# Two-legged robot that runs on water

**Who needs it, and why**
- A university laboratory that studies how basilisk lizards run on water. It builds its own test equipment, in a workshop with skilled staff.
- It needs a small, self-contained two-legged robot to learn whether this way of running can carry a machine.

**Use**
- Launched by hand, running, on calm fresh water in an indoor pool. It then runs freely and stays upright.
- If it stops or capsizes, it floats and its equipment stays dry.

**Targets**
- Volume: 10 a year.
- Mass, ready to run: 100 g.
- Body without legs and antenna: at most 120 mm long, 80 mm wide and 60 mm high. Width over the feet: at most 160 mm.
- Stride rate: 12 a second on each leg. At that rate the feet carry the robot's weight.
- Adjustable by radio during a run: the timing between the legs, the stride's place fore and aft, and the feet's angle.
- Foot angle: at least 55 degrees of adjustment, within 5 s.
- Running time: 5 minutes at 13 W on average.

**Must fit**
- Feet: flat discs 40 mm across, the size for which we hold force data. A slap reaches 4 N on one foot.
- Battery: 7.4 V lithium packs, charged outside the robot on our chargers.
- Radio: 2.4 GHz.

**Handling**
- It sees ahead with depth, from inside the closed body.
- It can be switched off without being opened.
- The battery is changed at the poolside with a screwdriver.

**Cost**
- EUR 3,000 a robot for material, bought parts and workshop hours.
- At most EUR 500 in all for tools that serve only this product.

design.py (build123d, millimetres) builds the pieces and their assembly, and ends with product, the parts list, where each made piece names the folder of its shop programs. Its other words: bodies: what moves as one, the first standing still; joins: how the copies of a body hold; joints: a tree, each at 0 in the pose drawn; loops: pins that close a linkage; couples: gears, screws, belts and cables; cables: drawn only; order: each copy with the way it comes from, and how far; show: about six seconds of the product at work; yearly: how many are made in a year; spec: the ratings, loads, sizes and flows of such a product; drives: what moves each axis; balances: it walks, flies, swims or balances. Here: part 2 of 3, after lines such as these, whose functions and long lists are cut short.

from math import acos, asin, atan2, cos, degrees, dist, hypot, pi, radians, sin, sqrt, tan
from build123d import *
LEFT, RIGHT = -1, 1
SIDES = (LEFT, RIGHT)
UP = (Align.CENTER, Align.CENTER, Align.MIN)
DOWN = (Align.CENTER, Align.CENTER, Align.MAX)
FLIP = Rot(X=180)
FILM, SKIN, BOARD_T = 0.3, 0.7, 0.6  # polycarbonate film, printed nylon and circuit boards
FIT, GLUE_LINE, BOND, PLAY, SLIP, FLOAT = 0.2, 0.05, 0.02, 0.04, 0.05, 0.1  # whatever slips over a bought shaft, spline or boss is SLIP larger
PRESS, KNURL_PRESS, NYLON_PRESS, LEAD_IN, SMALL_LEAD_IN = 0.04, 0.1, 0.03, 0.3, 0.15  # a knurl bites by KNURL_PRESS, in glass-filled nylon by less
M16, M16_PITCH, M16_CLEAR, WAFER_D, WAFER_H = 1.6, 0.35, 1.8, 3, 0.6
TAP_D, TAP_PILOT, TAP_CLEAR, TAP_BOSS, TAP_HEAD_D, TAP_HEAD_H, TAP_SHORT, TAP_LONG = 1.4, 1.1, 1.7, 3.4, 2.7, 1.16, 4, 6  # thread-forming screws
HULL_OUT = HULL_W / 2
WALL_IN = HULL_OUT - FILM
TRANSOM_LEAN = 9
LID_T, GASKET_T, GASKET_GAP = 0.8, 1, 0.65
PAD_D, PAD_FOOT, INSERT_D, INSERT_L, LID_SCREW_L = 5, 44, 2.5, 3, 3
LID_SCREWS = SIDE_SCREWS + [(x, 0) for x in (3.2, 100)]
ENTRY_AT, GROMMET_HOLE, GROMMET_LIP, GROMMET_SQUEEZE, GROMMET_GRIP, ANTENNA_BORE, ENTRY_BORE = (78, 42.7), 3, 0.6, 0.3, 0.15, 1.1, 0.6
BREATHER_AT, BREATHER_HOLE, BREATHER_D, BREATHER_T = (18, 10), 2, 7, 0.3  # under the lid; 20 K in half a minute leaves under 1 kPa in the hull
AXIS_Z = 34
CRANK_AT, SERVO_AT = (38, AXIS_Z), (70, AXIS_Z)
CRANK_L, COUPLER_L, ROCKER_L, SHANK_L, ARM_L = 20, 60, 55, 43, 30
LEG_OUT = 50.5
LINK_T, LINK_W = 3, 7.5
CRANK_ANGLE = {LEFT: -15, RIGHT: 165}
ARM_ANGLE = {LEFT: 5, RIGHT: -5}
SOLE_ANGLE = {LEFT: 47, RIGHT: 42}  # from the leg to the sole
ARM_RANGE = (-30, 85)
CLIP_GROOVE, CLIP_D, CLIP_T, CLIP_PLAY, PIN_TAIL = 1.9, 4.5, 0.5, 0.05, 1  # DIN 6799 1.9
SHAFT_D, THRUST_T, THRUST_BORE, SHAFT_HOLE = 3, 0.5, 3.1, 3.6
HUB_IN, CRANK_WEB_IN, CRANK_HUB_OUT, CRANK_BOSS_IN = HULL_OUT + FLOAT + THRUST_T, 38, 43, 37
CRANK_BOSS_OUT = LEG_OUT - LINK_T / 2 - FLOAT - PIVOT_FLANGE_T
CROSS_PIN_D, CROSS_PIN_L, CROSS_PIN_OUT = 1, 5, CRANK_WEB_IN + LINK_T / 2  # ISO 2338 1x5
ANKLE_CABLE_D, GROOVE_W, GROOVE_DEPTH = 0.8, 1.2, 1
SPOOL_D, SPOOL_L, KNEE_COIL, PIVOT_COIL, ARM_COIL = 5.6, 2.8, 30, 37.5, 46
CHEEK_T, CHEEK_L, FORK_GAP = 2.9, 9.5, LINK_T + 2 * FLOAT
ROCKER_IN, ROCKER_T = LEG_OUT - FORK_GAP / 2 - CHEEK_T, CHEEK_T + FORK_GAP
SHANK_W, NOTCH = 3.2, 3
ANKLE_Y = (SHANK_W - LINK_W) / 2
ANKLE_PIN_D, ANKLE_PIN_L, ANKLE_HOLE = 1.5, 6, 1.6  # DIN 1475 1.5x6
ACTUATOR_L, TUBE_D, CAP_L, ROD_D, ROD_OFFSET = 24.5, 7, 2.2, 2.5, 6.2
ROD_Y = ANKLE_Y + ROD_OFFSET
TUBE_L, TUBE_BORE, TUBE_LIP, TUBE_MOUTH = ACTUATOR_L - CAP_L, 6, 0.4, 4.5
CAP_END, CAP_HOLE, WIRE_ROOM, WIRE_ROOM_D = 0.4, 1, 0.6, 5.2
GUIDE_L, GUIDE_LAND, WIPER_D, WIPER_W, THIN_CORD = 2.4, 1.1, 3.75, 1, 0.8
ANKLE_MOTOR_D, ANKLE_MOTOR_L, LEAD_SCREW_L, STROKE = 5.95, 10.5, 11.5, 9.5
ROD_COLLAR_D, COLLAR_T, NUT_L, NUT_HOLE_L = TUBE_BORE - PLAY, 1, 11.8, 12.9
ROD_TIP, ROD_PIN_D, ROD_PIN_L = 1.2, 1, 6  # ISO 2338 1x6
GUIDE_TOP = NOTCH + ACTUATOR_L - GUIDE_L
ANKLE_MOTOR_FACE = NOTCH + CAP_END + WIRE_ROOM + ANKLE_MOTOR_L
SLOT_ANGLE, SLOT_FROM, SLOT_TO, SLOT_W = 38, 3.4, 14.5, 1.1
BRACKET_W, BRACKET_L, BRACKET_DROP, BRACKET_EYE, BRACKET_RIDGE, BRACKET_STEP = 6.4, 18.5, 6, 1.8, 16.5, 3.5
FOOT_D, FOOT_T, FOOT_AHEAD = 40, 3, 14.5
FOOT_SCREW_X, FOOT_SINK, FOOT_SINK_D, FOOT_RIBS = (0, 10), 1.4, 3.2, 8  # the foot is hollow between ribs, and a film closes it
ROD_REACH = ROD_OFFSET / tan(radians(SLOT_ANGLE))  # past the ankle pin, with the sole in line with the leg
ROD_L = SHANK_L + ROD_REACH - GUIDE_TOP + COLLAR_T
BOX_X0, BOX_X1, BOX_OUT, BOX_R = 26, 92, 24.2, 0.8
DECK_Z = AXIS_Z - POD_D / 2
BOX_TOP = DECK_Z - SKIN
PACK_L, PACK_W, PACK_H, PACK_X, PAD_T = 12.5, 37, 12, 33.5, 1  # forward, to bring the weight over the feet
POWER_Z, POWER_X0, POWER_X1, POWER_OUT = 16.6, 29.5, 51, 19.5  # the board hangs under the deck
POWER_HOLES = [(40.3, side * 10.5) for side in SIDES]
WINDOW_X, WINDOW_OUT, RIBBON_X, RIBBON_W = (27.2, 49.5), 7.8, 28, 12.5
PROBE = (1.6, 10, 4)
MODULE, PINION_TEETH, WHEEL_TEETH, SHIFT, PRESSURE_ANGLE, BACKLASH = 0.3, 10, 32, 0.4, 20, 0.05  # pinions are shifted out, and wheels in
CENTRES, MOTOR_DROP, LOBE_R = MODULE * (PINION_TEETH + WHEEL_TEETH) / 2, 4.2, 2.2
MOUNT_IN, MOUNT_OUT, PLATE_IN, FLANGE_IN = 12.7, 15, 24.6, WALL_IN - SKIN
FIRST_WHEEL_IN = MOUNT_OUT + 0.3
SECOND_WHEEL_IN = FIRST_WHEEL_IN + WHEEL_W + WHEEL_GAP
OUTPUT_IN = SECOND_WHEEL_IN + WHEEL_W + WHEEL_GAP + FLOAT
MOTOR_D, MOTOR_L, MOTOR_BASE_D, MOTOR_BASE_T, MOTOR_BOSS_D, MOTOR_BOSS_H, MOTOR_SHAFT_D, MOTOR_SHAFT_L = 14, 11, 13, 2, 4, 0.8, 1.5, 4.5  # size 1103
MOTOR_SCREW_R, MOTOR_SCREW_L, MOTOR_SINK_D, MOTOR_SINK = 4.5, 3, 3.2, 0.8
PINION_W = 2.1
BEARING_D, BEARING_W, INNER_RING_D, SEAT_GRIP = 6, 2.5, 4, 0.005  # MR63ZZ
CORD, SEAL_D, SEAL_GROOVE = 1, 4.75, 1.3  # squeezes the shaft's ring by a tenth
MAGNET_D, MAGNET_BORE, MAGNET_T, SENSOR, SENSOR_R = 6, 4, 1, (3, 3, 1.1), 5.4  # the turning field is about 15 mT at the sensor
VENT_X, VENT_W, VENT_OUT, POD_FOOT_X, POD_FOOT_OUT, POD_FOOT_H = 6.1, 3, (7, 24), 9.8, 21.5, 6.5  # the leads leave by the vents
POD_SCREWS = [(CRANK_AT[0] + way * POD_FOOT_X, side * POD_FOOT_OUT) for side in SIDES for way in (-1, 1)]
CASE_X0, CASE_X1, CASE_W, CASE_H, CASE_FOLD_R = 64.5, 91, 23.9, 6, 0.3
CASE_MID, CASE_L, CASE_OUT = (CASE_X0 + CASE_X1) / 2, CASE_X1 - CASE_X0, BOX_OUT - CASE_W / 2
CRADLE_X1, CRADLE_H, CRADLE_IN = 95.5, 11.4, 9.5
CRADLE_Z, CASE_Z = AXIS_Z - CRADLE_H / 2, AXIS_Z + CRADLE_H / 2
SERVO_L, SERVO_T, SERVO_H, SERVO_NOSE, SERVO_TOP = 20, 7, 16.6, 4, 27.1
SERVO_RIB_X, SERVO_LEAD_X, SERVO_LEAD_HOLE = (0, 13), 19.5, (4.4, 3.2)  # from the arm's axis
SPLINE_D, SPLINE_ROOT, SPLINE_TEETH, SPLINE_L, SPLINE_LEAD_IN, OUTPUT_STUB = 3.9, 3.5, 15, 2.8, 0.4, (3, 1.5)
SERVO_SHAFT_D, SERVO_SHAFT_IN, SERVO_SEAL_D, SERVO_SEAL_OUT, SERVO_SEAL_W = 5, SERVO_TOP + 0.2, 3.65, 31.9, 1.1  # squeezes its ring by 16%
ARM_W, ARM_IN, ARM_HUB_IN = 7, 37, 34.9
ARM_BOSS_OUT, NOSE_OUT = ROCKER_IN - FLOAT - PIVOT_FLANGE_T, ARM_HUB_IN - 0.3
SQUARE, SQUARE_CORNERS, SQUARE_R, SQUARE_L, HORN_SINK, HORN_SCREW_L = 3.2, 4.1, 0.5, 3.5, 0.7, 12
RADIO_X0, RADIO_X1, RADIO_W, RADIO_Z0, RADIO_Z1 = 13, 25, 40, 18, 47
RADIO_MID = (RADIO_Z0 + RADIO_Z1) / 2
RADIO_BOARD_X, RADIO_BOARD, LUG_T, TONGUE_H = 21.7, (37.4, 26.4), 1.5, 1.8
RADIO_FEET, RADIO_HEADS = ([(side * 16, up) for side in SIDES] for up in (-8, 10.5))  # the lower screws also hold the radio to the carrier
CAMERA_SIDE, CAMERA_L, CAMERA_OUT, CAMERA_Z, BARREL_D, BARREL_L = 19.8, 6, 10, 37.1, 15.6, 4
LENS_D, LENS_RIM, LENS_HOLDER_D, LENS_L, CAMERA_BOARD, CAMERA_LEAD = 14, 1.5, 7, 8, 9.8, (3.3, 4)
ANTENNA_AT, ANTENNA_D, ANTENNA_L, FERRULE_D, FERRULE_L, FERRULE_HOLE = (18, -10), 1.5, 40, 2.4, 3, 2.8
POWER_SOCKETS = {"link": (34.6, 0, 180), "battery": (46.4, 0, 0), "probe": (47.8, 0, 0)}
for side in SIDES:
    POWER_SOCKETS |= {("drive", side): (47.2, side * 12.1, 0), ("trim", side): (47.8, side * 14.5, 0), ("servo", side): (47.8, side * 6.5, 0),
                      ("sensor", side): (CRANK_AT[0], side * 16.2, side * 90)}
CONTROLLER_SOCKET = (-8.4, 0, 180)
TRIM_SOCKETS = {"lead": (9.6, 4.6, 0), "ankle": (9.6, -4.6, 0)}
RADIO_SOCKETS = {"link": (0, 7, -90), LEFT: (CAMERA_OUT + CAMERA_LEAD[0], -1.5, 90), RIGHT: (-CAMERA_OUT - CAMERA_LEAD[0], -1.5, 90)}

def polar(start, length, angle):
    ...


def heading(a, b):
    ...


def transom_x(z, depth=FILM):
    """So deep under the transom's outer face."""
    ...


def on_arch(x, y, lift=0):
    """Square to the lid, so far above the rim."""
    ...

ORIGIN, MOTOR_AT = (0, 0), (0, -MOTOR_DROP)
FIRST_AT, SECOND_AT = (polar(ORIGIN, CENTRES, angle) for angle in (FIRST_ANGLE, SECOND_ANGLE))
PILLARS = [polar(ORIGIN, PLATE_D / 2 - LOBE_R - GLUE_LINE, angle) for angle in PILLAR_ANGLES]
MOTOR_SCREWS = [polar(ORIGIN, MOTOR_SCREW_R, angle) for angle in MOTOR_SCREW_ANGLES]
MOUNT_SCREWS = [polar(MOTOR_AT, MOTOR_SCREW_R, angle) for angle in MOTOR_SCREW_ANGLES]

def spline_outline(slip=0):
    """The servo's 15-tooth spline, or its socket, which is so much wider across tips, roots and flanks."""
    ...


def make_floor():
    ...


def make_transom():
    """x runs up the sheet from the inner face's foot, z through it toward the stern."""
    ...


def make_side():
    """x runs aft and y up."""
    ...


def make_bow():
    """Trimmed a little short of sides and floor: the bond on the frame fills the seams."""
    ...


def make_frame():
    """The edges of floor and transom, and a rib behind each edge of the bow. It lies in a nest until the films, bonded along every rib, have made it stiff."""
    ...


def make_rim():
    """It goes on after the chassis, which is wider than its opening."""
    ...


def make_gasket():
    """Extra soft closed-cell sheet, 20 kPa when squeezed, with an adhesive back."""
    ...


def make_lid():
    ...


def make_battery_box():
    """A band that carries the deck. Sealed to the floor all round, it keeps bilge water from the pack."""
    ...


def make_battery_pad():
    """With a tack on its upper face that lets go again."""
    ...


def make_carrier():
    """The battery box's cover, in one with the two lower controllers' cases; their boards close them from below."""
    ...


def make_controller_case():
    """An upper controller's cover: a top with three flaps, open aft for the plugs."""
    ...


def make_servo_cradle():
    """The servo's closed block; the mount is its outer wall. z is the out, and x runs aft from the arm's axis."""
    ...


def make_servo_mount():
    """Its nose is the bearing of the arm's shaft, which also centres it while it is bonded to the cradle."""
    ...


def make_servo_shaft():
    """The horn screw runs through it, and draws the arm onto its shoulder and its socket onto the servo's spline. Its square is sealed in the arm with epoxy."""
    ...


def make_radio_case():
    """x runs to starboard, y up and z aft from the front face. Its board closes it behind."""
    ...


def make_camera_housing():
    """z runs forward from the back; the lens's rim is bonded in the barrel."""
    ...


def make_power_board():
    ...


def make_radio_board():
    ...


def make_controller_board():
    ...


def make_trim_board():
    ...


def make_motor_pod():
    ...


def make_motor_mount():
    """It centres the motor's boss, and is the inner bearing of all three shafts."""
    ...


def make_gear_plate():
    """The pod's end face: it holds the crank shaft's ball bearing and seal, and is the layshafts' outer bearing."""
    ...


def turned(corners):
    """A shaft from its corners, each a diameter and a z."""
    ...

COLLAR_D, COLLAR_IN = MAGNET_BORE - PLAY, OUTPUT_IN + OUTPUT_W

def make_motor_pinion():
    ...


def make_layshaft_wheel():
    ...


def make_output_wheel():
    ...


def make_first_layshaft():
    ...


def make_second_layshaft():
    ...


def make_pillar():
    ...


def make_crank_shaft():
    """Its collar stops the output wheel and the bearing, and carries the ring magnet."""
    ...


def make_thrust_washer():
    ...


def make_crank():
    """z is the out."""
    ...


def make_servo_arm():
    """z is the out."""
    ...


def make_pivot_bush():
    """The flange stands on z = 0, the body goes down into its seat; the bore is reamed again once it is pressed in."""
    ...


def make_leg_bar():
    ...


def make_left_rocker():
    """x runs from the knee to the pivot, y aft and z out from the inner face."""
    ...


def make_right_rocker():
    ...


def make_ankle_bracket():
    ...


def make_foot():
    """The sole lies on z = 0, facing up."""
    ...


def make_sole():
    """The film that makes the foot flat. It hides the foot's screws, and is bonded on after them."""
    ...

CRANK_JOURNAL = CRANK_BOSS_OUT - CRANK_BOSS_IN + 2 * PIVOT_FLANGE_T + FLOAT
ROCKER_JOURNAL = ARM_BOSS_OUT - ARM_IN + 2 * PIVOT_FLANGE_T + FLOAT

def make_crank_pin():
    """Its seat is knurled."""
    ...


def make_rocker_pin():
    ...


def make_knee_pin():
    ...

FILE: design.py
def make_actuator_tube():
    """z runs from the nose up the leg."""
    with BuildPart() as tube:
        Cylinder(TUBE_D / 2, TUBE_L, align=UP)
        with Locations((0, 0, TUBE_L)):
            CounterBoreHole(TUBE_MOUTH / 2, TUBE_BORE / 2, TUBE_L - TUBE_LIP)
    return tube.part


def make_actuator_cap():
    """The motor's back bears on its shoulder. Sealed to the tube, and round the cable, with the epoxy that holds the motor."""
    floor = CAP_L - CAP_END
    with BuildPart() as cap:
        Cylinder(TUBE_D / 2, CAP_L, align=UP)
        chamfer(cap.edges().sort_by(Axis.Z)[-1], LEAD_IN)
        with Locations(FLIP):
            CounterBoreHole(WIRE_ROOM_D / 2, TUBE_BORE / 2, floor - WIRE_ROOM, floor)
        Hole(CAP_HOLE / 2)
    return cap.part


def make_rod_guide():
    """Its nose fills the tube's mouth, and bears the rod as far from the collar as can be, which keeps the slot's side load off the lead screw.
    The wiper lies in a groove behind that land."""
    with BuildPart() as guide:
        with Locations((0, 0, TUBE_LIP)):
            Cylinder(TUBE_BORE / 2 - BOND, GUIDE_L - TUBE_LIP, align=UP)
        chamfer(guide.edges().sort_by(Axis.Z)[0], LEAD_IN)
        Cylinder(TUBE_MOUTH / 2 - BOND, TUBE_LIP, align=UP)
        chamfer(guide.edges().sort_by(Axis.Z)[0], SMALL_LEAD_IN)
        with Locations((0, 0, GUIDE_LAND)):
            Cylinder(WIPER_D / 2, WIPER_W, align=UP, mode=Mode.SUBTRACT)
        Hole(ROD_D / 2)
    return guide.part


def make_ankle_rod():
    """z runs down the leg from its top. It is the lead screw's greased nut; its collar slides in the tube, and stops on the guide."""
    with BuildPart() as rod:
        Cylinder((ROD_D - PLAY) / 2, ROD_L + ROD_TIP, align=UP)
        chamfer(rod.edges().sort_by(Axis.Z)[-1], LEAD_IN)
        Cylinder(ROD_COLLAR_D / 2, COLLAR_T, align=UP)
        with Locations(FLIP):
            CounterBoreHole((M16 - M16_PITCH) / 2, M16 / 2, NUT_L, NUT_HOLE_L)
        with Locations(Plane.YZ * Pos(0, ROD_L)):
            Hole((ROD_PIN_D + SLIP) / 2)
    return rod.part


# ---------------------------------------------------------------- bought parts


def make_motor_stator():
    """Its base lies on z = 0, with the windings behind it."""
    with BuildPart() as stator:
        Cylinder(MOTOR_BASE_D / 2, MOTOR_BASE_T, align=DOWN)
        Cylinder(MOTOR_BOSS_D / 2, MOTOR_L - MOTOR_BASE_T, align=DOWN)
        Cylinder(MOTOR_BOSS_D / 2, MOTOR_BOSS_H, align=UP)
        with Locations((0, 0, -MOTOR_L / 2)):
            Cylinder(MOTOR_D / 2 - 1.5, MOTOR_L / 2.5)
        Hole((MOTOR_SHAFT_D + PLAY) / 2)
        with Locations(*MOTOR_SCREWS):
            Hole(M16 / 2, MOTOR_BASE_T)
    return stator.part


def make_motor_rotor():
    """The bell with its magnets, and the shaft, whose end is knurled."""
    bell_l = MOTOR_L - MOTOR_BASE_T - 0.5
    with BuildPart() as rotor:
        with Locations((0, 0, -MOTOR_L)):
            Cylinder(MOTOR_D / 2, bell_l, align=UP)
        with Locations((0, 0, bell_l - MOTOR_L)):
            Hole(MOTOR_D / 2 - 1.3, bell_l - 1)
        with Locations((0, 0, MOTOR_SHAFT_L)):
            Cylinder(MOTOR_SHAFT_D / 2, MOTOR_L + MOTOR_SHAFT_L, align=DOWN)
    return rotor.part


def ring(outside, bore, width):
    with BuildPart() as plain:
        Cylinder(outside / 2, width, align=UP)
        Hole(bore / 2)
    return plain.part


def make_angle_sensor():
    with BuildPart() as sensor:
        Box(*SENSOR, align=DOWN)
    return sensor.part


def make_servo():
    """The output stands on z = 0; the long end points to +x."""
    with BuildPart() as servo:
        with BuildSketch():
            with Locations((SERVO_L / 2 - SERVO_NOSE, 0)):
                RectangleRounded(SERVO_L, SERVO_T, 0.8)
        extrude(amount=-SERVO_H)
        Hole((OUTPUT_STUB[0] + PLAY) / 2, OUTPUT_STUB[1])
    return servo.part


def make_servo_output():
    with BuildPart() as output:
        with BuildSketch():
            Polygon(*spline_outline(), align=None)
        extrude(amount=SPLINE_L)
        Cone(SPLINE_D / 2 + SPLINE_L - SPLINE_LEAD_IN, SPLINE_D / 2 - SPLINE_LEAD_IN, SPLINE_L, align=UP, mode=Mode.INTERSECT)
        Cylinder(OUTPUT_STUB[0] / 2, OUTPUT_STUB[1], align=DOWN)
        Hole(M16 / 2)
    return output.part


def make_ankle_motor():
    with BuildPart() as motor:
        Cylinder(ANKLE_MOTOR_D / 2, ANKLE_MOTOR_L, align=UP)
    return motor.part


def make_lead_screw():
    with BuildPart() as screw:
        Cylinder(M16 / 2, LEAD_SCREW_L, align=DOWN)
    return screw.part


def make_breather():
    """Its adhesive rim lies on z = 0."""
    with BuildPart() as breather:
        Cylinder(BREATHER_D / 2, BREATHER_T, align=DOWN)
        Hole(BREATHER_HOLE, BREATHER_T / 3)
    return breather.part


def make_battery():
    """Two pouch cells in shrink film, with the protection board at the lead's end."""
    with BuildPart() as pack:
        with BuildSketch(Plane.XZ):
            RectangleRounded(PACK_L, PACK_H, 1, align=(Align.CENTER, Align.MIN))
        extrude(amount=PACK_W / 2, both=True)
    return pack.part


def make_bilge_probe():
    with BuildPart() as probe:
        Box(*PROBE, align=UP)
    return probe.part


def make_camera_board():
    with BuildPart() as board:
        Box(CAMERA_BOARD, CAMERA_BOARD, BOARD_T, align=DOWN)
    return board.part


def make_camera_lens():
    """A plastic wide-angle lens on its holder."""
    return turned([(LENS_HOLDER_D, 0), (LENS_HOLDER_D, LENS_L - 2 * LENS_RIM), (LENS_D, LENS_L - LENS_RIM), (LENS_D, LENS_L)])


def make_antenna():
    with BuildPart() as antenna:
        Cylinder(ANTENNA_D / 2, ANTENNA_L, align=UP)
        fillet(antenna.edges().sort_by(Axis.Z)[-1], ANTENNA_D / 2.5)
        Cylinder(FERRULE_D / 2, FERRULE_L, align=DOWN)
    return antenna.part


def grommet(bore, wall):
    """As sold: its waist is wider than the hole, and shorter than the wall is thick."""
    waist = wall - GROMMET_GRIP
    with BuildPart() as rubber:
        Cylinder(GROMMET_HOLE / 2 + GROMMET_SQUEEZE, waist)
        with Locations(*[(0, 0, way * (waist + GROMMET_LIP) / 2) for way in (-1, 1)]):
            Cylinder(GROMMET_HOLE / 2 + GROMMET_LIP, GROMMET_LIP)
        Hole(bore / 2)
    return rubber.part


def o_ring(bore, cord):
    with BuildPart() as rubber:
        Torus((bore + cord) / 2, cord / 2)
    return rubber.part


def dowel(d, length):
    with BuildPart() as pin:
        Cylinder(d / 2, length, align=UP)
        chamfer(pin.edges().filter_by(GeomType.CIRCLE), d / 10)
    return pin.part


def grooved_pin(d, length):
    """As driven: the ridges beside its three grooves are squeezed back into them, and grip the hole."""
    with BuildPart() as pin:
        add(dowel(d, length))
        with BuildSketch(Plane.XY.offset(length / 2)):
            with PolarLocations(d / 2, 3):
                Rectangle(d / 8, d / 8, rotation=45)
        extrude(amount=length / 6, both=True, mode=Mode.SUBTRACT)
    return pin.part


def e_clip(groove, outside, thickness):
    with BuildPart() as clip:
        with BuildSketch():
            Circle(outside / 2)
            Circle(groove / 2, mode=Mode.SUBTRACT)
            Rectangle(outside, 0.85 * groove, align=(Align.MIN, Align.CENTER), mode=Mode.SUBTRACT)
        extrude(amount=thickness)
    return clip.part


def make_lid_insert():
    with BuildPart() as brass:
        Cylinder(INSERT_D / 2, INSERT_L, align=DOWN)
        chamfer(brass.edges().sort_by(Axis.Z)[0], SMALL_LEAD_IN)
        Hole(M16 / 2)
    return brass.part


def screw(d, length, head_d, head_h, point, slots):
    """A pan head on z = 0, with one slot or a cross."""
    with BuildPart() as pan:
        Cylinder(head_d / 2, head_h, align=UP)
        fillet(pan.edges().sort_by(Axis.Z)[-1], head_h * 0.45)
        with Locations(*[Pos(Z=head_h) * Rot(Z=90 * k) for k in range(slots)]):
            Box(head_d * (1.2 if slots == 1 else 0.55), d / 4, head_h, mode=Mode.SUBTRACT)
        Cylinder(d / 2, length - point, align=DOWN)
        with Locations((0, 0, point - length)):
            Cone(max(d / 2 - point, d / 10), d / 2, point, align=DOWN)
    return pan.part


# ---------------------------------------------------------------- pose


class Stride:
    """Where one leg's pivots stand, as x and z in the hull."""

    def __init__(self, side):
        self.pin = polar(CRANK_AT, CRANK_L, CRANK_ANGLE[side])
        self.pivot = polar(SERVO_AT, ARM_L, ARM_ANGLE[side])
        span = dist(self.pin, self.pivot)
        self.leg_angle = heading(self.pin, self.pivot) + degrees(acos((COUPLER_L**2 + span**2 - ROCKER_L**2) / (2 * COUPLER_L * span)))
        self.knee = polar(self.pin, COUPLER_L, self.leg_angle)
        self.ankle = polar(polar(self.pin, -SHANK_L, self.leg_angle), ANKLE_Y, self.leg_angle + 90)
        self.foot_angle = self.leg_angle - SOLE_ANGLE[side]
        self.reach = rod_reach(SOLE_ANGLE[side])
        self.toe = polar(polar(self.ankle, -FOOT_AHEAD - FOOT_D / 2, self.foot_angle), -BRACKET_DROP - FOOT_T - FILM, self.foot_angle + 90)


def rod_reach(sole_angle):
    """How far the rod's pin stands past the ankle pin."""
    return ROD_OFFSET / tan(radians(SLOT_ANGLE + sole_angle))


STRIDE = {side: Stride(side) for side in SIDES}
HULL = Pos(Z=-min(stride.toe[1] for stride in STRIDE.values()))


def outward(side, at, out=0, angle=0):
    """A place on a cross axis, with z pointing away from the centre plane."""
    return HULL * Plane((at[0], side * out, at[1]), (cos(radians(angle)), 0, sin(radians(angle))), (0, side, 0)).location


def in_leg_plane(side, at, angle):
    return outward(LEFT, at, -side * LEG_OUT, angle)


def in_pod(side, at=ORIGIN, out=0):
    """The right drive is the left one turned end for end."""
    return outward(side, CRANK_AT, 0, 0 if side == LEFT else 180) * Pos(*at, out)


def wheel_at(side, at, out, mate):
    """With a tooth toward its pinion."""
    return in_pod(side, at, out) * Rot(Z=heading(at, mate))


def pinion_at(side, at, out, mate):
    """With a gap toward its wheel."""
    return wheel_at(side, at, out, mate) * Rot(Z=180 / PINION_TEETH)


def on_crank(side, out=0, along=0):
    return outward(side, CRANK_AT, out, CRANK_ANGLE[side]) * Pos(X=along)


def on_arm(side, out=0, along=0):
    return outward(side, SERVO_AT, out, ARM_ANGLE[side]) * Pos(X=along)


def on_leg(side):
    return in_leg_plane(side, STRIDE[side].pin, STRIDE[side].leg_angle)


def on_rocker(side):
    return outward(side, STRIDE[side].knee, ROCKER_IN, heading(STRIDE[side].knee, STRIDE[side].pivot))


def on_actuator(side, down):
    """On the actuator's axis, down the leg from the crank pin; z points up the leg and y forward."""
    return on_leg(side) * Pos(-down, ROD_Y) * Rot(Y=90)


def on_rod(side):
    return on_actuator(side, SHANK_L + STRIDE[side].reach - ROD_L) * Rot(Y=180)


def on_rod_pin(side):
    return on_leg(side) * Pos(-SHANK_L - STRIDE[side].reach, ROD_Y)


def on_bracket(side):
    return in_leg_plane(side, STRIDE[side].ankle, STRIDE[side].foot_angle)


def on_sole(side):
    return on_bracket(side) * Pos(-FOOT_AHEAD, -BRACKET_DROP - FOOT_T) * Rot(X=90)


def facing_forward(x, y, z):
    return HULL * Plane((x, y, z), (0, -1, 0), (-1, 0, 0)).location


def on_camera(side, ahead=0):
    return facing_forward(RADIO_X0 - ahead, side * CAMERA_OUT, CAMERA_Z)


TRANSOM = HULL * Pos(transom_x(0), 0, 0) * Rot(Y=90 + TRANSOM_LEAN) * Rot(Z=180)
RADIO = HULL * Plane.YZ.offset(RADIO_X0).location * Pos(Y=RADIO_MID)
LENS_FOOT = CAMERA_L + BARREL_L - LENS_L
HORN_SEAT = ARM_IN + LINK_T - HORN_SINK
CRANK_CLIP_OUT = LEG_OUT - LINK_T / 2 - CRANK_JOURNAL - CLIP_T
ROCKER_CLIP_OUT = ROCKER_IN - ROCKER_JOURNAL - CLIP_T

if __name__ == "__main__":
    sheet, entry, lid_insert = make_side(), grommet(ENTRY_BORE, FILM), make_lid_insert()
    pod, motor_mount, gear_plate, pillar = make_motor_pod(), make_motor_mount(), make_gear_plate(), make_pillar()
    stator, rotor, pinion, crank_shaft = make_motor_stator(), make_motor_rotor(), make_motor_pinion(), make_crank_shaft()
    first_layshaft, second_layshaft, wheel, output_wheel = make_first_layshaft(), make_second_layshaft(), make_layshaft_wheel(), make_output_wheel()
    inner_ring, outer_ring = ring(INNER_RING_D, SHAFT_D, BEARING_W), ring(BEARING_D, INNER_RING_D + PLAY, BEARING_W)
    magnet, sensor, thrust_washer, cross_pin = ring(MAGNET_D, MAGNET_BORE, MAGNET_T), make_angle_sensor(), make_thrust_washer(), dowel(CROSS_PIN_D, CROSS_PIN_L)
    cradle, servo, servo_output, servo_mount, servo_shaft = make_servo_cradle(), make_servo(), make_servo_output(), make_servo_mount(), make_servo_shaft()
    case, controller, trim_board = make_controller_case(), make_controller_board(), make_trim_board()
    housing, camera_board, lens = make_camera_housing(), make_camera_board(), make_camera_lens()
    shaft_seal, servo_seal, wiper = o_ring(SHAFT_D, CORD), o_ring(3.5, THIN_CORD), o_ring(ROD_D, THIN_CORD)
    crank, arm, pivot_bush, leg_bar, bracket, foot = make_crank(), make_servo_arm(), make_pivot_bush(), make_leg_bar(), make_ankle_bracket(), make_foot()
    crank_pin, rocker_pin, knee_pin, clip = make_crank_pin(), make_rocker_pin(), make_knee_pin(), e_clip(CLIP_GROOVE, CLIP_D, CLIP_T)
    ankle_pin, rod_pin, sole = grooved_pin(ANKLE_PIN_D, ANKLE_PIN_L), dowel(ROD_PIN_D, ROD_PIN_L), make_sole()
    tube, cap, guide, rod, ankle_motor, lead_screw = make_actuator_tube(), make_actuator_cap(), make_rod_guide(), make_ankle_rod(), make_ankle_motor(), make_lead_screw()
    short_screw, long_screw = (screw(TAP_D, length, TAP_HEAD_D, TAP_HEAD_H, 0.8 * TAP_D, 2) for length in (TAP_SHORT, TAP_LONG))
    lid_screw, motor_screw, horn_screw = (screw(M16, length, WAFER_D, WAFER_H, 0.2, 2) for length in (LID_SCREW_L, MOTOR_SCREW_L, HORN_SCREW_L))

    assembly = Compound(children=[
        HULL * make_frame(),  # Frame-1
        HULL * make_floor(),  # Floor-1
        TRANSOM * make_transom(),  # Transom-1
        HULL * make_bow(),  # Bow-1
        outward(LEFT, ORIGIN, WALL_IN) * sheet,  # Left side-1
        outward(LEFT, ORIGIN, -HULL_OUT) * sheet,  # Right side-1
        *[outward(side, ENTRY_AT, WALL_IN + FILM / 2) * entry for side in SIDES],  # Cable grommet
        HULL * make_rim(),  # Rim-1
        *[HULL * on_arch(x, y, GASKET_GAP) * lid_insert for x, y in LID_SCREWS],  # Lid insert
        HULL * make_gasket(),  # Gasket-1
        HULL * make_lid(),  # Lid-1
        *[HULL * on_arch(x, y, GASKET_GAP + LID_T) * lid_screw for x, y in LID_SCREWS],  # Lid screw
        HULL * on_arch(*ANTENNA_AT, GASKET_GAP + LID_T / 2) * grommet(ANTENNA_BORE, LID_T),  # Antenna grommet-1
        HULL * on_arch(*BREATHER_AT, GASKET_GAP - BOND * 2) * make_breather(),  # Breather-1
        HULL * make_battery_box(),  # Battery box-1
        HULL * Pos(PACK_X, 0, FILM) * make_battery_pad(),  # Battery pad-1
        HULL * Pos(PACK_X, 0, FILM + PAD_T) * make_battery(),  # Battery-1
        HULL * Pos(BOX_X1 + PROBE[0] / 2, 0, FILM) * make_bilge_probe(),  # Bilge probe-1
        HULL * make_carrier(),  # Carrier-1
        HULL * Pos(Z=POWER_Z) * make_power_board(),  # Power board-1
        RADIO * make_radio_case(),  # Radio case-1
        facing_forward(RADIO_BOARD_X, 0, RADIO_MID) * make_radio_board(),  # Radio board-1
        *[RADIO * Pos(x, y, RADIO_BOARD_X + LUG_T - RADIO_X0) * long_screw for x, y in RADIO_FEET],  # Long screw
        *[RADIO * Pos(x, y, RADIO_BOARD_X - RADIO_X0) * short_screw for x, y in RADIO_HEADS],  # Short screw
        *[HULL * Pos(x, y, BOX_TOP) * FLIP * short_screw for x, y in POD_SCREWS],  # Short screw
        *[HULL * Pos(x, y, POWER_Z) * FLIP * short_screw for x, y in POWER_HOLES],  # Short screw
        HULL * Pos(*ANTENNA_AT, RADIO_Z1) * make_antenna(),  # Antenna-1
        *[on_camera(side) * housing for side in SIDES],  # Camera housing
        *[on_camera(side, LENS_FOOT) * camera_board for side in SIDES],  # Camera board
        *[on_camera(side, LENS_FOOT) * lens for side in SIDES],  # Camera lens
        *[in_pod(side) * pod for side in SIDES],  # Motor pod
        *[in_pod(side) * motor_mount for side in SIDES],  # Motor mount
        *[in_pod(side, MOTOR_AT, MOUNT_IN) * stator for side in SIDES],  # Motor stator
        *[in_pod(side, MOTOR_AT, MOUNT_IN) * rotor for side in SIDES],  # Motor rotor
        *[in_pod(side, at, MOUNT_OUT - MOTOR_SINK) * motor_screw for side in SIDES for at in MOUNT_SCREWS],  # Motor screw
        *[pinion_at(side, MOTOR_AT, MOUNT_IN + MOTOR_SHAFT_L - PINION_W, FIRST_AT) * pinion for side in SIDES],  # Motor pinion
        *[in_pod(side, at) * pillar for side in SIDES for at in PILLARS],  # Pillar
        *[pinion_at(side, FIRST_AT, 0, SECOND_AT) * first_layshaft for side in SIDES],  # First layshaft
        *[pinion_at(side, SECOND_AT, 0, ORIGIN) * second_layshaft for side in SIDES],  # Second layshaft
        *[wheel_at(side, FIRST_AT, FIRST_WHEEL_IN, MOTOR_AT) * wheel for side in SIDES],  # Layshaft wheel
        *[wheel_at(side, SECOND_AT, SECOND_WHEEL_IN, FIRST_AT) * wheel for side in SIDES],  # Layshaft wheel
        *[wheel_at(side, ORIGIN, OUTPUT_IN, SECOND_AT) * output_wheel for side in SIDES],  # Output wheel
        *[on_crank(side) * crank_shaft for side in SIDES],  # Crank shaft
        *[on_crank(side, COLLAR_IN + FIT) * magnet for side in SIDES],  # Magnet
        *[in_pod(side) * gear_plate for side in SIDES],  # Gear plate
        *[in_pod(side, (0, SENSOR_R), PLATE_IN) * sensor for side in SIDES],  # Angle sensor
        *[on_crank(side, PLATE_IN) * inner_ring for side in SIDES],  # Bearing inner ring
        *[in_pod(side, ORIGIN, PLATE_IN) * outer_ring for side in SIDES],  # Bearing outer ring
        *[in_pod(side, ORIGIN, PLATE_IN + BEARING_W + SEAL_GROOVE / 2) * shaft_seal for side in SIDES],  # Shaft seal
        *[HULL * Pos(CASE_MID, side * CASE_OUT, DECK_Z) * controller for side in SIDES],  # Controller board
        *[HULL * Pos(CASE_MID, side * CASE_OUT, CASE_Z) * trim_board for side in SIDES],  # Trim board
        *[HULL * Pos(CASE_MID, side * CASE_OUT, CASE_Z) * case for side in SIDES],  # Controller case
        *[outward(side, SERVO_AT) * cradle for side in SIDES],  # Servo cradle
        *[outward(side, SERVO_AT, SERVO_TOP) * servo for side in SIDES],  # Servo
        *[outward(side, SERVO_AT) * servo_mount for side in SIDES],  # Servo mount
        *[on_arm(side, SERVO_TOP) * servo_output for side in SIDES],  # Servo output
        *[on_arm(side) * servo_shaft for side in SIDES],  # Servo shaft
        *[on_arm(side, SERVO_SEAL_OUT) * servo_seal for side in SIDES],  # Servo seal
        *[on_arm(side) * arm for side in SIDES],  # Servo arm
        *[on_arm(side, HORN_SEAT) * horn_screw for side in SIDES],  # Horn screw
        *[on_crank(side, HUB_IN - THRUST_T) * thrust_washer for side in SIDES],  # Thrust washer
        *[on_crank(side) * crank for side in SIDES],  # Crank
        *[on_crank(side, CROSS_PIN_OUT) * Rot(X=90) * Pos(Z=-CROSS_PIN_L / 2) * cross_pin for side in SIDES],  # Cross pin
        *[on_crank(side, CRANK_BOSS_OUT, CRANK_L) * pivot_bush for side in SIDES],  # Pivot bush
        *[on_crank(side, CRANK_BOSS_IN, CRANK_L) * FLIP * pivot_bush for side in SIDES],  # Pivot bush
        *[on_arm(side, ARM_BOSS_OUT, ARM_L) * pivot_bush for side in SIDES],  # Pivot bush
        *[on_arm(side, ARM_IN, ARM_L) * FLIP * pivot_bush for side in SIDES],  # Pivot bush
        *[on_leg(side) * leg_bar for side in SIDES],  # Leg bar
        on_rocker(LEFT) * make_left_rocker(),  # Left rocker-1
        on_rocker(RIGHT) * make_right_rocker(),  # Right rocker-1
        *[outward(side, STRIDE[side].pin, LEG_OUT - LINK_T / 2) * crank_pin for side in SIDES],  # Crank pin
        *[outward(side, STRIDE[side].pivot, ROCKER_IN) * rocker_pin for side in SIDES],  # Rocker pin
        *[outward(side, STRIDE[side].pin, CRANK_CLIP_OUT, 270) * clip for side in SIDES],  # E-clip
        *[outward(side, STRIDE[side].pivot, ROCKER_CLIP_OUT, 270) * clip for side in SIDES],  # E-clip
        *[on_rocker(side) * knee_pin for side in SIDES],  # Knee pin
        *[on_actuator(side, NOTCH + ACTUATOR_L) * tube for side in SIDES],  # Actuator tube
        *[on_actuator(side, NOTCH + CAP_L) * cap for side in SIDES],  # Actuator cap
        *[on_actuator(side, GUIDE_TOP + GUIDE_L) * guide for side in SIDES],  # Rod guide
        *[on_actuator(side, GUIDE_TOP + GUIDE_L - GUIDE_LAND - WIPER_W / 2) * wiper for side in SIDES],  # Wiper
        *[on_actuator(side, ANKLE_MOTOR_FACE) * ankle_motor for side in SIDES],  # Ankle motor
        *[on_actuator(side, ANKLE_MOTOR_FACE) * lead_screw for side in SIDES],  # Lead screw
        *[on_rod(side) * rod for side in SIDES],  # Ankle rod
        *[on_rod_pin(side) * Pos(Z=-ROD_PIN_L / 2) * rod_pin for side in SIDES],  # Rod pin
        *[on_bracket(side) * bracket for side in SIDES],  # Ankle bracket
        *[on_bracket(side) * Pos(Z=-ANKLE_PIN_L / 2) * ankle_pin for side in SIDES],  # Ankle pin
        *[on_sole(side) * foot for side in SIDES],  # Foot
        *[on_sole(side) * sole for side in SIDES],  # Sole
        *[on_sole(side) * Pos(x, 0, -FOOT_SINK) * short_screw for side in SIDES for x in FOOT_SCREW_X],  # Foot screw
    ])

# ---------------------------------------------------------------- product

WHITE, PAINT = "#e9e9f6 plastic", "#e9e9f6 paint"
ACETAL, GLASS_NYLON, ALUMINIUM, HARD_ALLOY, GEAR_STEEL = "acetal (POM)", "PA6-GF30", "aluminium 6061-T6", "aluminium 7075-T6", "stainless steel 420"
NAME = {LEFT: "left", RIGHT: "right"}
MOTOR = "brushless outrunner motor 1103, 6000 KV, 2S, 0.5 ohm, 5 A for 30 s, knurled 1.5 shaft through its base"
SERVO = "digital coreless micro servo 6 g, 20 x 7 x 16.6 without lugs, steel gears, 6 to 8.4 V, 0.18 N m at 0.7 A, 120 degrees"

ANKLE_GEARMOTOR = "two-phase stepper gear motor 6 x 10.5, planetary 14:1, 5 V 0.12 A, with thrust bearing and M1.6 x 11.5 threaded shaft"
BEARING = "ball bearing MR63ZZ 3 x 6 x 2.5, stainless"
CAMERA = "SPI camera module 9.8 x 9.8 with M7 wide-angle plastic lens, 3.3 V 60 mA"


def made(name, material, finish, **more):
    return {name: {"folder": name.lower().replace(" ", "_"), "material": material, "finish": finish, **more}}


def bought(name, sold_as, material, finish, grams, **more):
    return {name: {"bought": sold_as, "material": material, "finish": finish, "grams": grams, **more}}


def thread(male, d, pitch, start, end):
    return {"male": male, "d": d, "pitch": pitch, "from": start, "to": end}


def wafer_screw(name, length, grams):
    return bought(name, f"wafer head screw M1.6 x {length}, head 3, cross recess, stainless, with locking and sealing patch", "stainless steel 304", "stainless steel",
                  grams, threads=[thread(True, M16, M16_PITCH, [0, 0, 0], [0, 0, -length])])


PIECES = {
    **made("Floor", "PC", WHITE), **made("Transom", "PC", WHITE), **made("Bow", "PC", "clear"), **made("Lid", "PC", "clear green"),
    **made("Left side", "PC", "clear", folder="side"), **made("Right side", "PC", "clear", folder="side"),
    **made("Frame", "PA12", WHITE), **made("Rim", "PA12", "#8fcfa4 paint"),
    **made("Gasket", "foam", "#5fae7f foam"), **made("Battery pad", "foam", "dark grey foam"),
    **made("Battery box", "PC", WHITE), **made("Controller case", "PC", WHITE), **made("Carrier", "PA12", WHITE), **made("Motor pod", "PA12", WHITE),
    **made("Servo cradle", "PA12", WHITE), **made("Radio case", "PA12", WHITE), **made("Camera housing", "PA12", WHITE),
    **made("Power board", "FR4", "green"), **made("Radio board", "FR4", "green"), **made("Controller board", "FR4", "green"), **made("Trim board", "FR4", "green"),
    **made("Motor mount", "PA6", WHITE), **made("Gear plate", "PA6", WHITE), **made("Servo mount", "PA6", WHITE), **made("Pillar", ALUMINIUM, "aluminium"),
    **made("Motor pinion", GEAR_STEEL, "stainless steel"), **made("First layshaft", GEAR_STEEL, "stainless steel"), **made("Second layshaft", GEAR_STEEL, "stainless steel"),
    **made("Layshaft wheel", HARD_ALLOY, "grey anodised aluminium"), **made("Output wheel", HARD_ALLOY, "grey anodised aluminium"),
    **made("Crank shaft", "titanium grade 2", "titanium"), **made("Servo shaft", HARD_ALLOY, "aluminium"),
    **made("Crank", ALUMINIUM, PAINT), **made("Servo arm", GLASS_NYLON, WHITE), **made("Leg bar", GLASS_NYLON, WHITE),
    **made("Left rocker", "PA12", WHITE), **made("Right rocker", "PA12", WHITE), **made("Ankle bracket", "PA6", WHITE), **made("Foot", "PA12", WHITE),
    **made("Sole", "PC", WHITE),
    **made("Actuator tube", ALUMINIUM, PAINT), **made("Actuator cap", ALUMINIUM, PAINT), **made("Rod guide", "PA6", WHITE),
    **made("Ankle rod", HARD_ALLOY, "aluminium", threads=[thread(False, M16, M16_PITCH, [0, 0, 0], [0, 0, NUT_L])]),
    **made("Thrust washer", ACETAL, WHITE), **made("Pivot bush", ACETAL, WHITE),
    **made("Crank pin", HARD_ALLOY, "aluminium"), **made("Rocker pin", HARD_ALLOY, "aluminium"), **made("Knee pin", HARD_ALLOY, "aluminium"),
    **bought("Motor stator", MOTOR, "steel", "dark grey paint", 2.1,
             threads=[thread(False, M16, M16_PITCH, [*at, 0], [*at, -MOTOR_BASE_T]) for at in MOTOR_SCREWS]),
    **bought("Motor rotor", MOTOR, "steel", "nickel", 1.6),
    **bought("Bearing inner ring", BEARING, "stainless steel 420", "stainless steel", 0.09),
    **bought("Bearing outer ring", BEARING, "stainless steel 420", "stainless steel", 0.19),
    **bought("Magnet", "ring magnet 6 x 4 x 1, magnetised across, neodymium", "neodymium", "nickel", 0.12),
    **bought("Angle sensor", "3D Hall angle sensor TMAG5273, SOT-23-6 on a flex tail, I2C, 3.3 V 3 mA", "epoxy", "black plastic", 0.04),
    **bought("Servo", SERVO, GLASS_NYLON, WHITE, 5.75),
    **bought("Servo output", SERVO, "steel", "steel", 0.25, threads=[thread(False, M16, M16_PITCH, [0, 0, SPLINE_L], [0, 0, -OUTPUT_STUB[1]])]),
    **bought("Ankle motor", ANKLE_GEARMOTOR, "steel", "nickel", 1.1),
    **bought("Lead screw", ANKLE_GEARMOTOR, "stainless steel", "stainless steel", 0.15, threads=[thread(True, M16, M16_PITCH, [0, 0, 0], [0, 0, -LEAD_SCREW_L])]),
    **bought("Battery", "lithium polymer battery, 2 cells 2S 7.4 V 180 mAh 45C with protection, balancer and thermistor, on a 6.5 A plug", "lithium polymer", "silver", 11),
    **bought("Bilge probe", "water probe, two gilt electrodes, 3.3 V", "FR4", "gold", 0.1),
    **bought("Camera board", CAMERA, "FR4", "green plastic", 0.25), **bought("Camera lens", CAMERA, "acrylic", "#d5d5de plastic", 0.65),
    **bought("Antenna", "sleeved whip antenna 2.4 GHz with U.FL lead", "copper wire in PVC", WHITE, 0.3),
    **bought("Antenna grommet", "silicone sealing grommet for a 3 mm hole in 0.8 mm sheet, 1.1 mm bore", "silicone", "#dfe6e6 rubber", 0.02),
    **bought("Cable grommet", "silicone sealing grommet for a 3 mm hole in film, 0.6 mm bore", "silicone", "#dfe6e6 rubber", 0.02),
    **bought("Breather", "waterproof membrane vent 7 mm on a self-adhesive polyester ring, IP68, 150 ml a minute at 7 kPa", "PET", WHITE, 0.01),
    **{name: {"bought": f"ORING {size}", "material": "rubber NBR"} for name, size in {"Shaft seal": "3x1", "Servo seal": "3.5x0.8", "Wiper": "2.5x0.8"}.items()},
    **wafer_screw("Lid screw", LID_SCREW_L, 0.06), **wafer_screw("Motor screw", MOTOR_SCREW_L, 0.06), **wafer_screw("Horn screw", HORN_SCREW_L, 0.17),
    **bought("Lid insert", "knurled bond-in insert M1.6 x 3, 2.5 across, brass", "brass", "brass", 0.07,
             threads=[thread(False, M16, M16_PITCH, [0, 0, 0], [0, 0, -INSERT_L])]),
    **bought("Ankle pin", "centre-grooved pin 1.5 x 6, DIN 1475, stainless", "stainless steel 303", "stainless steel", 0.08),
    **{name: {"bought": size, "material": "stainless steel 304", "finish": "stainless steel"} for name, size in {
        "Short screw": "TAPPING 1.4x4", "Long screw": "TAPPING 1.4x6", "Foot screw": "TAPPING 1.4x4", "Rod pin": "ISO2338 1x6", "Cross pin": "ISO2338 1x5"}.items()},
    "E-clip": {"bought": "DIN6799 1.9", "material": "stainless spring steel 301", "finish": "stainless steel", "flexible": True},
}


def copies(name, *numbers):
    return [f"{name}-{n}" for n in numbers]


def own(side, *names):
    """Of pieces that come in pairs, the copies on one side."""
    return [f"{name}-{SIDES.index(side) + 1}" for name in names]


def nth(side, name, *pairs):
    """Of a piece that comes in several pairs, the copies of those pairs on one side."""
    return copies(name, *[2 * pair + SIDES.index(side) + 1 for pair in pairs])


def two(side, name, after=0):
    """Of pieces that come two to a side, those of one side."""
    return copies(name, *[after + 2 * SIDES.index(side) + k for k in (1, 2)])


def rocker_of(side):
    return f"{NAME[side].title()} rocker-1"


def side_of(side):
    return f"{NAME[side].title()} side-1"


def point(place, *at):
    return list((place * Pos(*at)).position) if at else list(place.position)


def way(place, *along):
    return list(Vector(point(place, *along)) - place.position)


def bodies(side):
    """The crank's shaft is held between its collar, on the bearing, and its thrust washer."""
    links = {
        "rotor": own(side, "Motor rotor", "Motor pinion"),
        "first layshaft": own(side, "First layshaft") + nth(side, "Layshaft wheel", 0),
        "second layshaft": own(side, "Second layshaft") + nth(side, "Layshaft wheel", 1),
        "crank": own(side, "Crank", "Crank shaft", "Output wheel", "Magnet", "Bearing inner ring", "Thrust washer", "Cross pin") + nth(side, "Pivot bush", 0, 1),
        "arm": own(side, "Servo arm", "Servo shaft", "Servo output", "Servo seal", "Horn screw") + nth(side, "Pivot bush", 2, 3),
        "leg": own(side, "Leg bar", "Crank pin", "Ankle pin", "Actuator tube", "Actuator cap", "Rod guide", "Wiper", "Ankle motor") + nth(side, "E-clip", 0),
        "rocker": [rocker_of(side)] + own(side, "Rocker pin", "Knee pin") + nth(side, "E-clip", 1),
        "screw": own(side, "Lead screw"),
        "rod": own(side, "Ankle rod", "Rod pin"),
        "foot": own(side, "Ankle bracket", "Foot", "Sole") + two(side, "Foot screw"),
    }
    return {f"{NAME[side]} {link}": members for link, members in links.items()}


def joins(side):
    glued = [
        ("Camera lens", "Camera board"), ("Camera lens", "Camera housing"), ("Gear plate", "Motor pod"), ("Motor mount", "Motor pod"), ("Magnet", "Crank shaft"),
        ("Angle sensor", "Gear plate"), ("Cross pin", "Crank"), ("Crank shaft", "Crank"), ("Servo", "Servo cradle"), ("Servo mount", "Servo cradle"),
        ("Trim board", "Servo cradle"), ("Controller case", "Servo cradle"), ("Servo arm", "Servo shaft"), ("Rod pin", "Ankle rod"),
        ("Actuator tube", "Leg bar"), ("Ankle motor", "Actuator tube"), ("Actuator cap", "Ankle motor"), ("Actuator cap", "Actuator tube"), ("Rod guide", "Actuator tube"),
        ("Sole", "Foot"),
    ]
    pressed = [("Motor pinion", "Motor rotor"), ("Output wheel", "Crank shaft"), ("Bearing inner ring", "Crank shaft"), ("Bearing outer ring", "Gear plate"),
               ("Crank pin", "Leg bar"), ("Ankle pin", "Leg bar")]
    return [
        *[[*own(side, *pair), "glue"] for pair in glued], *[[*own(side, *pair), "press"] for pair in pressed],
        *[[side_of(side), copy, "glue"] for copy in ("Frame-1", "Rim-1", "Bow-1", "Floor-1", "Transom-1", *own(side, "Gear plate", "Servo mount"))],
        *[[copy, "Carrier-1", "glue"] for copy in own(side, "Controller board", "Servo cradle")],
        [*own(side, "Camera housing"), "Radio case-1", "glue"], [*own(side, "Cable grommet"), side_of(side), "snap"],
        *[[pillar, plate, "press"] for pillar in two(side, "Pillar") for plate in own(side, "Motor mount", "Gear plate")],
        *[[wheel, shaft, "press"] for wheel, shaft in zip(nth(side, "Layshaft wheel", 0, 1), own(side, "First layshaft", "Second layshaft"))],
        *[[bush, *own(side, "Crank"), "press"] for bush in nth(side, "Pivot bush", 0, 1)],
        *[[bush, *own(side, "Servo arm"), "press"] for bush in nth(side, "Pivot bush", 2, 3)],
        *[[clip, pin, "snap"] for clip, pin in zip(nth(side, "E-clip", 0, 1), own(side, "Crank pin", "Rocker pin"))],
        *[[pin, rocker_of(side), "glue"] for pin in own(side, "Rocker pin", "Knee pin")],
    ]


ACROSS = [0, -1, 0]


def joints(side):
    """No drive waits for another: "after" only holds the others still while one runs through its range."""
    name = NAME[side]
    down_leg = way(on_leg(side), -1, 0, 0)
    extended = ROD_REACH - STRIDE[side].reach

    def joint(joint_name, kind, on, moves, at, axis=ACROSS, **more):
        return {"name": f"{name} {joint_name}", "type": kind, "on": on if on == "hull" else f"{name} {on}", "moves": f"{name} {moves}",
                "at": point(at), "axis": axis, **more}

    return [
        joint("crank", "hinge", "hull", "crank", on_crank(side, PLATE_IN), after={f"{name} servo": 0}),
        *[joint(shaft, "hinge", "hull", shaft, in_pod(side, at, MOUNT_OUT))
          for shaft, at in (("second layshaft", SECOND_AT), ("first layshaft", FIRST_AT), ("rotor", MOTOR_AT))],
        joint("servo", "hinge", "hull", "arm", on_arm(side, HULL_OUT), range=[end - ARM_ANGLE[side] for end in ARM_RANGE], after={f"{name} crank": 0}),
        joint("crank pin", "hinge", "crank", "leg", on_crank(side, CRANK_BOSS_OUT, CRANK_L)),
        joint("rocker pivot", "hinge", "arm", "rocker", on_arm(side, ARM_BOSS_OUT, ARM_L)),
        joint("rod", "slide", "leg", "rod", on_actuator(side, GUIDE_TOP), down_leg, range=[extended - STROKE, extended],
              after={f"{name} crank": 0, f"{name} servo": 0}),
        joint("lead screw", "hinge", "leg", "screw", on_actuator(side, ANKLE_MOTOR_FACE), down_leg),
        joint("ankle", "hinge", "leg", "foot", on_bracket(side)),
    ]


def loops(side):
    name = NAME[side]
    return [
        {"between": [f"{name} leg", f"{name} rocker"], "at": point(on_leg(side), COUPLER_L, 0, 0), "axis": ACROSS},
        {"between": [f"{name} foot", f"{name} rod"], "type": "slot", "at": point(on_rod_pin(side)), "axis": ACROSS,
         "along": way(on_bracket(side), *polar(ORIGIN, 1, 180 - SLOT_ANGLE), 0)},
    ]


def couples(side):
    name, (first_wheel, second_wheel) = NAME[side], nth(side, "Layshaft wheel", 0, 1)
    stages = (("second layshaft", "crank", "Second layshaft", *own(side, "Output wheel")), ("first layshaft", "second layshaft", "First layshaft", second_wheel),
              ("rotor", "first layshaft", "Motor pinion", first_wheel))
    return [*[{"follows": f"{name} {fast}", "drive": f"{name} {slow}", "ratio": -WHEEL_TEETH / PINION_TEETH, "between": [*own(side, pinion), wheel]}
              for fast, slow, pinion, wheel in stages],
            {"follows": f"{name} lead screw", "drive": f"{name} rod", "ratio": -360 / M16_PITCH, "between": own(side, "Lead screw", "Ankle rod")}]


def drives(side):
    """At 12 strides a second the two feet lift 1.7 N, against a weight of 1.1 N, and push with 0.3 N; they carry the robot from 9.5 strides on.
    That takes 0.055 N m rms a crank and 0.035 a servo; the rotors' inertia takes the slaps. The motors give 1.6 mN m an ampere, geared 32.8 to 1 at 86%.
    It is launched by hand, running. The inertial sensor then holds the pitch through both servos, and the roll through their difference and the cranks' phase.
    Opposed cranks are the gait on a guide. In free water they turn in step and the other way, with the arms up and the soles at 65 degrees: the bow rides
    30 degrees high, the feet carry nine tenths of the weight, and the stern's edge trails as a lizard's tail does."""
    name = NAME[side]
    return [
        {"joint": f"{name} crank", "by": own(side, "Motor stator", "Motor rotor"), "rated": 0.08, "peak": 0.134, "speed": 4320},
        {"joint": f"{name} servo", "by": own(side, "Servo", "Servo output"), "rated": 0.07, "peak": 0.18, "speed": 400},
        {"joint": f"{name} rod", "by": own(side, "Ankle motor", "Lead screw"), "rated": 2, "peak": 3, "speed": 2.5},
    ]


def laid(body, place, d, *corners):
    """A cable's points and directions along straight runs, bent at a little over three diameters."""
    spots = [Vector(point(place, *corner)) for corner in corners]
    runs = [(b - a).normalized() for a, b in zip(spots, spots[1:])]
    through = [(spots[0], runs[0])]
    for spot, before, after in zip(spots[1:], runs, runs[1:]):
        reach = 3.2 * d * tan(radians(before.get_angle(after) / 2))
        through += [(spot - before * reach, before), (spot + after * reach, after)]
    return [[body, list(at), list(run)] for at, run in [*through, (spots[-1], runs[-1])]]


def cable(d, cores, finish, *corners):
    """A flat lead's d is its thickness."""
    return {"d": d, "cores": cores, "finish": finish, "through": laid("hull", HULL, d, *corners)}


MOUTH, FLAT_MOUTH, BATTERY_PITCH = 3.2, 4.4, 2  # mouths lie so far from a socket's middle
UPPER_Z, LOWER_Z, TRIM_Z = POWER_Z + BOARD_T + 1.5, POWER_Z - 1, CASE_Z + BOARD_T + 1.5  # leads run into the sockets at these heights
TRIM_MOUTH = CASE_MID + TRIM_SOCKETS["lead"][0] + MOUTH
SLEEVE = "#e9e9f6 rubber"


def coil(side, links, centre, length, start, wrap, outs):
    """A loose coil of a fixed length, which tightens and opens as its joint swings. outs: pairs of the angle wound and the out reached there."""
    radius, steps = length / radians(wrap), 12

    def spot(wound):
        out = next(a + (b - a) * (wound - w0) / (w1 - w0) for (w0, a), (w1, b) in zip(outs, outs[1:]) if wound <= w1)
        x, z = polar(centre, radius, start + wound)
        return Vector(point(HULL, x, side * out, z))

    return [[link_of(side, links[2 * k > steps]), list(spot(wrap * k / steps)), list((spot(wrap * k / steps + 1) - spot(wrap * k / steps)).normalized())]
            for k in range(steps + 1)]


def link_of(side, link):
    return link if link == "hull" else f"{NAME[side]} {link}"


def ankle_cable(side):
    """Four cores of fine alloy strands in one jacket, threaded through the grommet before its plug is crimped, and bedded in silicone along the links.
    At pivot and knee a stride changes the coils' radius by a tenth, which strains a strand by 0.06%."""
    stride, d, aft = STRIDE[side], ANKLE_CABLE_D, -side
    groove, clear, beside = (LINK_W - GROOVE_DEPTH) / 2, (LINK_W + d) / 2 + FIT, 0.6 * d
    arm, rocker, leg = on_arm(side), on_rocker(side), on_leg(side)
    rocker_angle, channel, y = heading(stride.pivot, stride.knee), CHEEK_T / 2, side * CASE_OUT + TRIM_SOCKETS["ankle"][1]
    (x, z), ledge = ENTRY_AT, side * (BOX_OUT + 1.6)

    def at(link, place, spot, run):
        return [link_of(side, link), point(place, *spot), way(place, *Vector(run).normalized())]

    return {"d": d, "cores": 4, "finish": SLEEVE, "through": [
        *laid("hull", HULL, d, (TRIM_MOUTH, y, TRIM_Z), (CRADLE_X1, y, TRIM_Z), (CRADLE_X1, ledge, TRIM_Z), (x, ledge, z), (x, side * (HULL_OUT + GROMMET_LIP), z)),
        at("hull", HULL, (x - 2.6, side * (HULL_OUT + 3.2), z - 1.2), (-1, 0, -0.6)),
        *coil(side, ("hull", "arm"), SERVO_AT, ARM_COIL, 90, 540 + ARM_ANGLE[side], [(0, HULL_OUT + 3.2), (640, ARM_IN + beside)]),
        *[at("arm", arm, (along, side * (ARM_W - d) / 2, ARM_IN - beside), (1, 0, 0)) for along in (9, ARM_L - 9)],
        *coil(side, ("arm", "rocker"), stride.pivot, PIVOT_COIL, ARM_ANGLE[side] - 90, 360 + rocker_angle - ARM_ANGLE[side],
              [(0, ARM_IN - beside), (180, ARM_IN + LINK_T + d), (540, ROCKER_IN - beside)]),
        at("rocker", rocker, (ROCKER_L - 8, aft * clear, channel), (-1, -aft * 0.1, 0)),
        *[at("rocker", rocker, (along, aft * groove, channel), (-1, 0, 0)) for along in (ROCKER_L - 14, 18)],
        at("rocker", rocker, (12, aft * clear, channel), (-1, aft * 0.15, 0)),
        at("rocker", rocker, (6, aft * clear, -0.5), (-1, 0, -0.5)),
        *coil(side, ("rocker", "leg"), stride.knee, KNEE_COIL, rocker_angle - 90, 540 - rocker_angle + stride.leg_angle,
              [(0, ROCKER_IN - SPOOL_L + beside), (520, ROCKER_IN - beside)]),
        at("leg", leg, (COUPLER_L - 8, clear, side * 2.5), (-1, 0, -side * 0.55)),
        at("leg", leg, (COUPLER_L - 15, clear, 0), (-1, -0.15, 0)),
        *laid(link_of(side, "leg"), leg, d, (COUPLER_L - 21, groove, 0), (4, groove, 0), (-1, ROD_Y, 0), (-NOTCH - CAP_END - WIRE_ROOM, ROD_Y, 0)),
    ]}


def cables(side):
    (drive_y, trim_y, servo_y, sensor_y) = (POWER_SOCKETS[use, side][1] for use in ("drive", "trim", "servo", "sensor"))
    plug_x, plug_z = CASE_MID + CONTROLLER_SOCKET[0] - MOUTH, DECK_Z + BOARD_T + 1
    lead_y, phase_y = (side * CASE_OUT + pins for pins in (2.25, -3.75))
    crank_x, base_y, vent_x = CRANK_AT[0], side * (MOUNT_IN - MOTOR_BASE_T / 2), CRANK_AT[0] - side * VENT_X
    sensor_z, sensor_out, drop_y = AXIS_Z + SENSOR_R, side * (PLATE_IN - SENSOR[2] / 2), side * POD_FOOT_OUT
    servo_x, board_y = SERVO_AT[0] + SERVO_LEAD_X, side * CASE_OUT + TRIM_SOCKETS["lead"][1]
    camera_y, camera_z, socket_x = side * (CAMERA_OUT + CAMERA_LEAD[0]), CAMERA_Z + CAMERA_LEAD[1], RADIO_BOARD_X - BOARD_T - 1.5
    tail_x, tail_z = polar((crank_x, AXIS_Z - MOTOR_DROP), MOTOR_BASE_D / 2, -45)
    pack_y, pack_z = side * BATTERY_PITCH / 2, FILM + PAD_T + PACK_H / 2
    return [
        cable(1, 1, "red rubber" if side == RIGHT else "black rubber", (PACK_X + PACK_L / 2, pack_y, pack_z), (56, pack_y, pack_z), (56, pack_y, LOWER_Z),
              (POWER_X1, pack_y, LOWER_Z)),
        cable(0.7, 5, SLEEVE, (POWER_X1, drive_y, LOWER_Z), (58, drive_y, LOWER_Z), (58, lead_y, plug_z), (plug_x, lead_y, plug_z)),
        cable(0.6, 3, SLEEVE, (tail_x, base_y, tail_z), (crank_x + VENT_X + 1, base_y, DECK_Z + 1), (52, base_y, DECK_Z + 1), (61, phase_y, plug_z + 1.2), (plug_x, phase_y, plug_z)),
        cable(0.5, 4, SLEEVE, (crank_x - side * SENSOR[0] / 2, sensor_out, sensor_z), (vent_x, sensor_out, sensor_z), (vent_x, drop_y, AXIS_Z - 5),
              (vent_x, drop_y, UPPER_Z), (crank_x, drop_y, UPPER_Z), (crank_x, sensor_y + side * MOUTH, UPPER_Z)),
        cable(0.6, 3, SLEEVE, (SERVO_AT[0] - SERVO_NOSE + SERVO_L, side * 14, AXIS_Z), (servo_x, side * 14, AXIS_Z), (servo_x, servo_y, AXIS_Z),
              (56, servo_y, AXIS_Z), (56, servo_y, UPPER_Z), (POWER_X1, servo_y, UPPER_Z)),
        cable(0.6, 5, SLEEVE, (TRIM_MOUTH, board_y, TRIM_Z), (CASE_X1 + 2.2, board_y, TRIM_Z), (CASE_X1 + 2.2, side * 3, TRIM_Z), (CASE_X1 + 2.2, side * 3, AXIS_Z + 3),
              (54, side * 3, AXIS_Z + 3), (54, trim_y, CRADLE_Z), (54, trim_y, UPPER_Z), (POWER_X1, trim_y, UPPER_Z)),
        cable(0.8, 6, SLEEVE, (RADIO_X0 - LENS_FOOT + BOARD_T, camera_y - side * 2, camera_z - 1), (socket_x, camera_y, camera_z),
              (socket_x, camera_y, RADIO_MID + RADIO_SOCKETS[side][1] + MOUTH)),
        ankle_cable(side),
    ]


def middle_cables():
    link_x, link_z, probe_x = RADIO_BOARD_X + 1, DECK_Z + 1.5, BOX_X1 + PROBE[0] / 2
    return [
        *[cable(0.3, 8, SLEEVE, (link_x, y, RADIO_MID + RADIO_SOCKETS["link"][1] - FLAT_MOUTH), (link_x, y, link_z), (RIBBON_X, y, link_z),
                (RIBBON_X, y, UPPER_Z - 0.5), (POWER_SOCKETS["link"][0] - FLAT_MOUTH, y, UPPER_Z - 0.5)) for y in (-RIBBON_W / 2, 0, RIBBON_W / 2)],  # one flat cable
        cable(0.5, 2, SLEEVE, (probe_x, 0, FILM + PROBE[2]), (probe_x, 0, CRADLE_Z + 1), (60, 0, CRADLE_Z + 1), (60, 0, UPPER_Z), (POWER_X1, 0, UPPER_Z)),
        cable(0.8, 2, "grey rubber", (*ANTENNA_AT, RADIO_Z1 - FERRULE_L), (*ANTENNA_AT, RADIO_MID + 5), (ANTENNA_AT[0] + 0.5, -4.5, RADIO_MID + 1)),
    ]


ABOVE, BELOW, AHEAD, ASTERN = [0, 0, 1], [0, 0, -1], [-1, 0, 0], [1, 0, 0]


def put(names, comes_from=None, travel=30):
    names = [names] if isinstance(names, str) else names
    return {"put": names, "from": comes_from, "travel": travel} if comes_from else {"put": names}


def group(name, steps, comes_from, travel):
    return [{"group": name, "steps": steps}, put(f"@{name}", comes_from, travel)]


def fitted(side, title, first, *others, comes_from, travel=30):
    """One side's group that is built on its first copy; each of the others is a copy, or several, and the way it comes from."""
    return group(f"{NAME[side]} {title}", [put(first), *[put(names, start, 35) for names, start in others]], comes_from, travel)
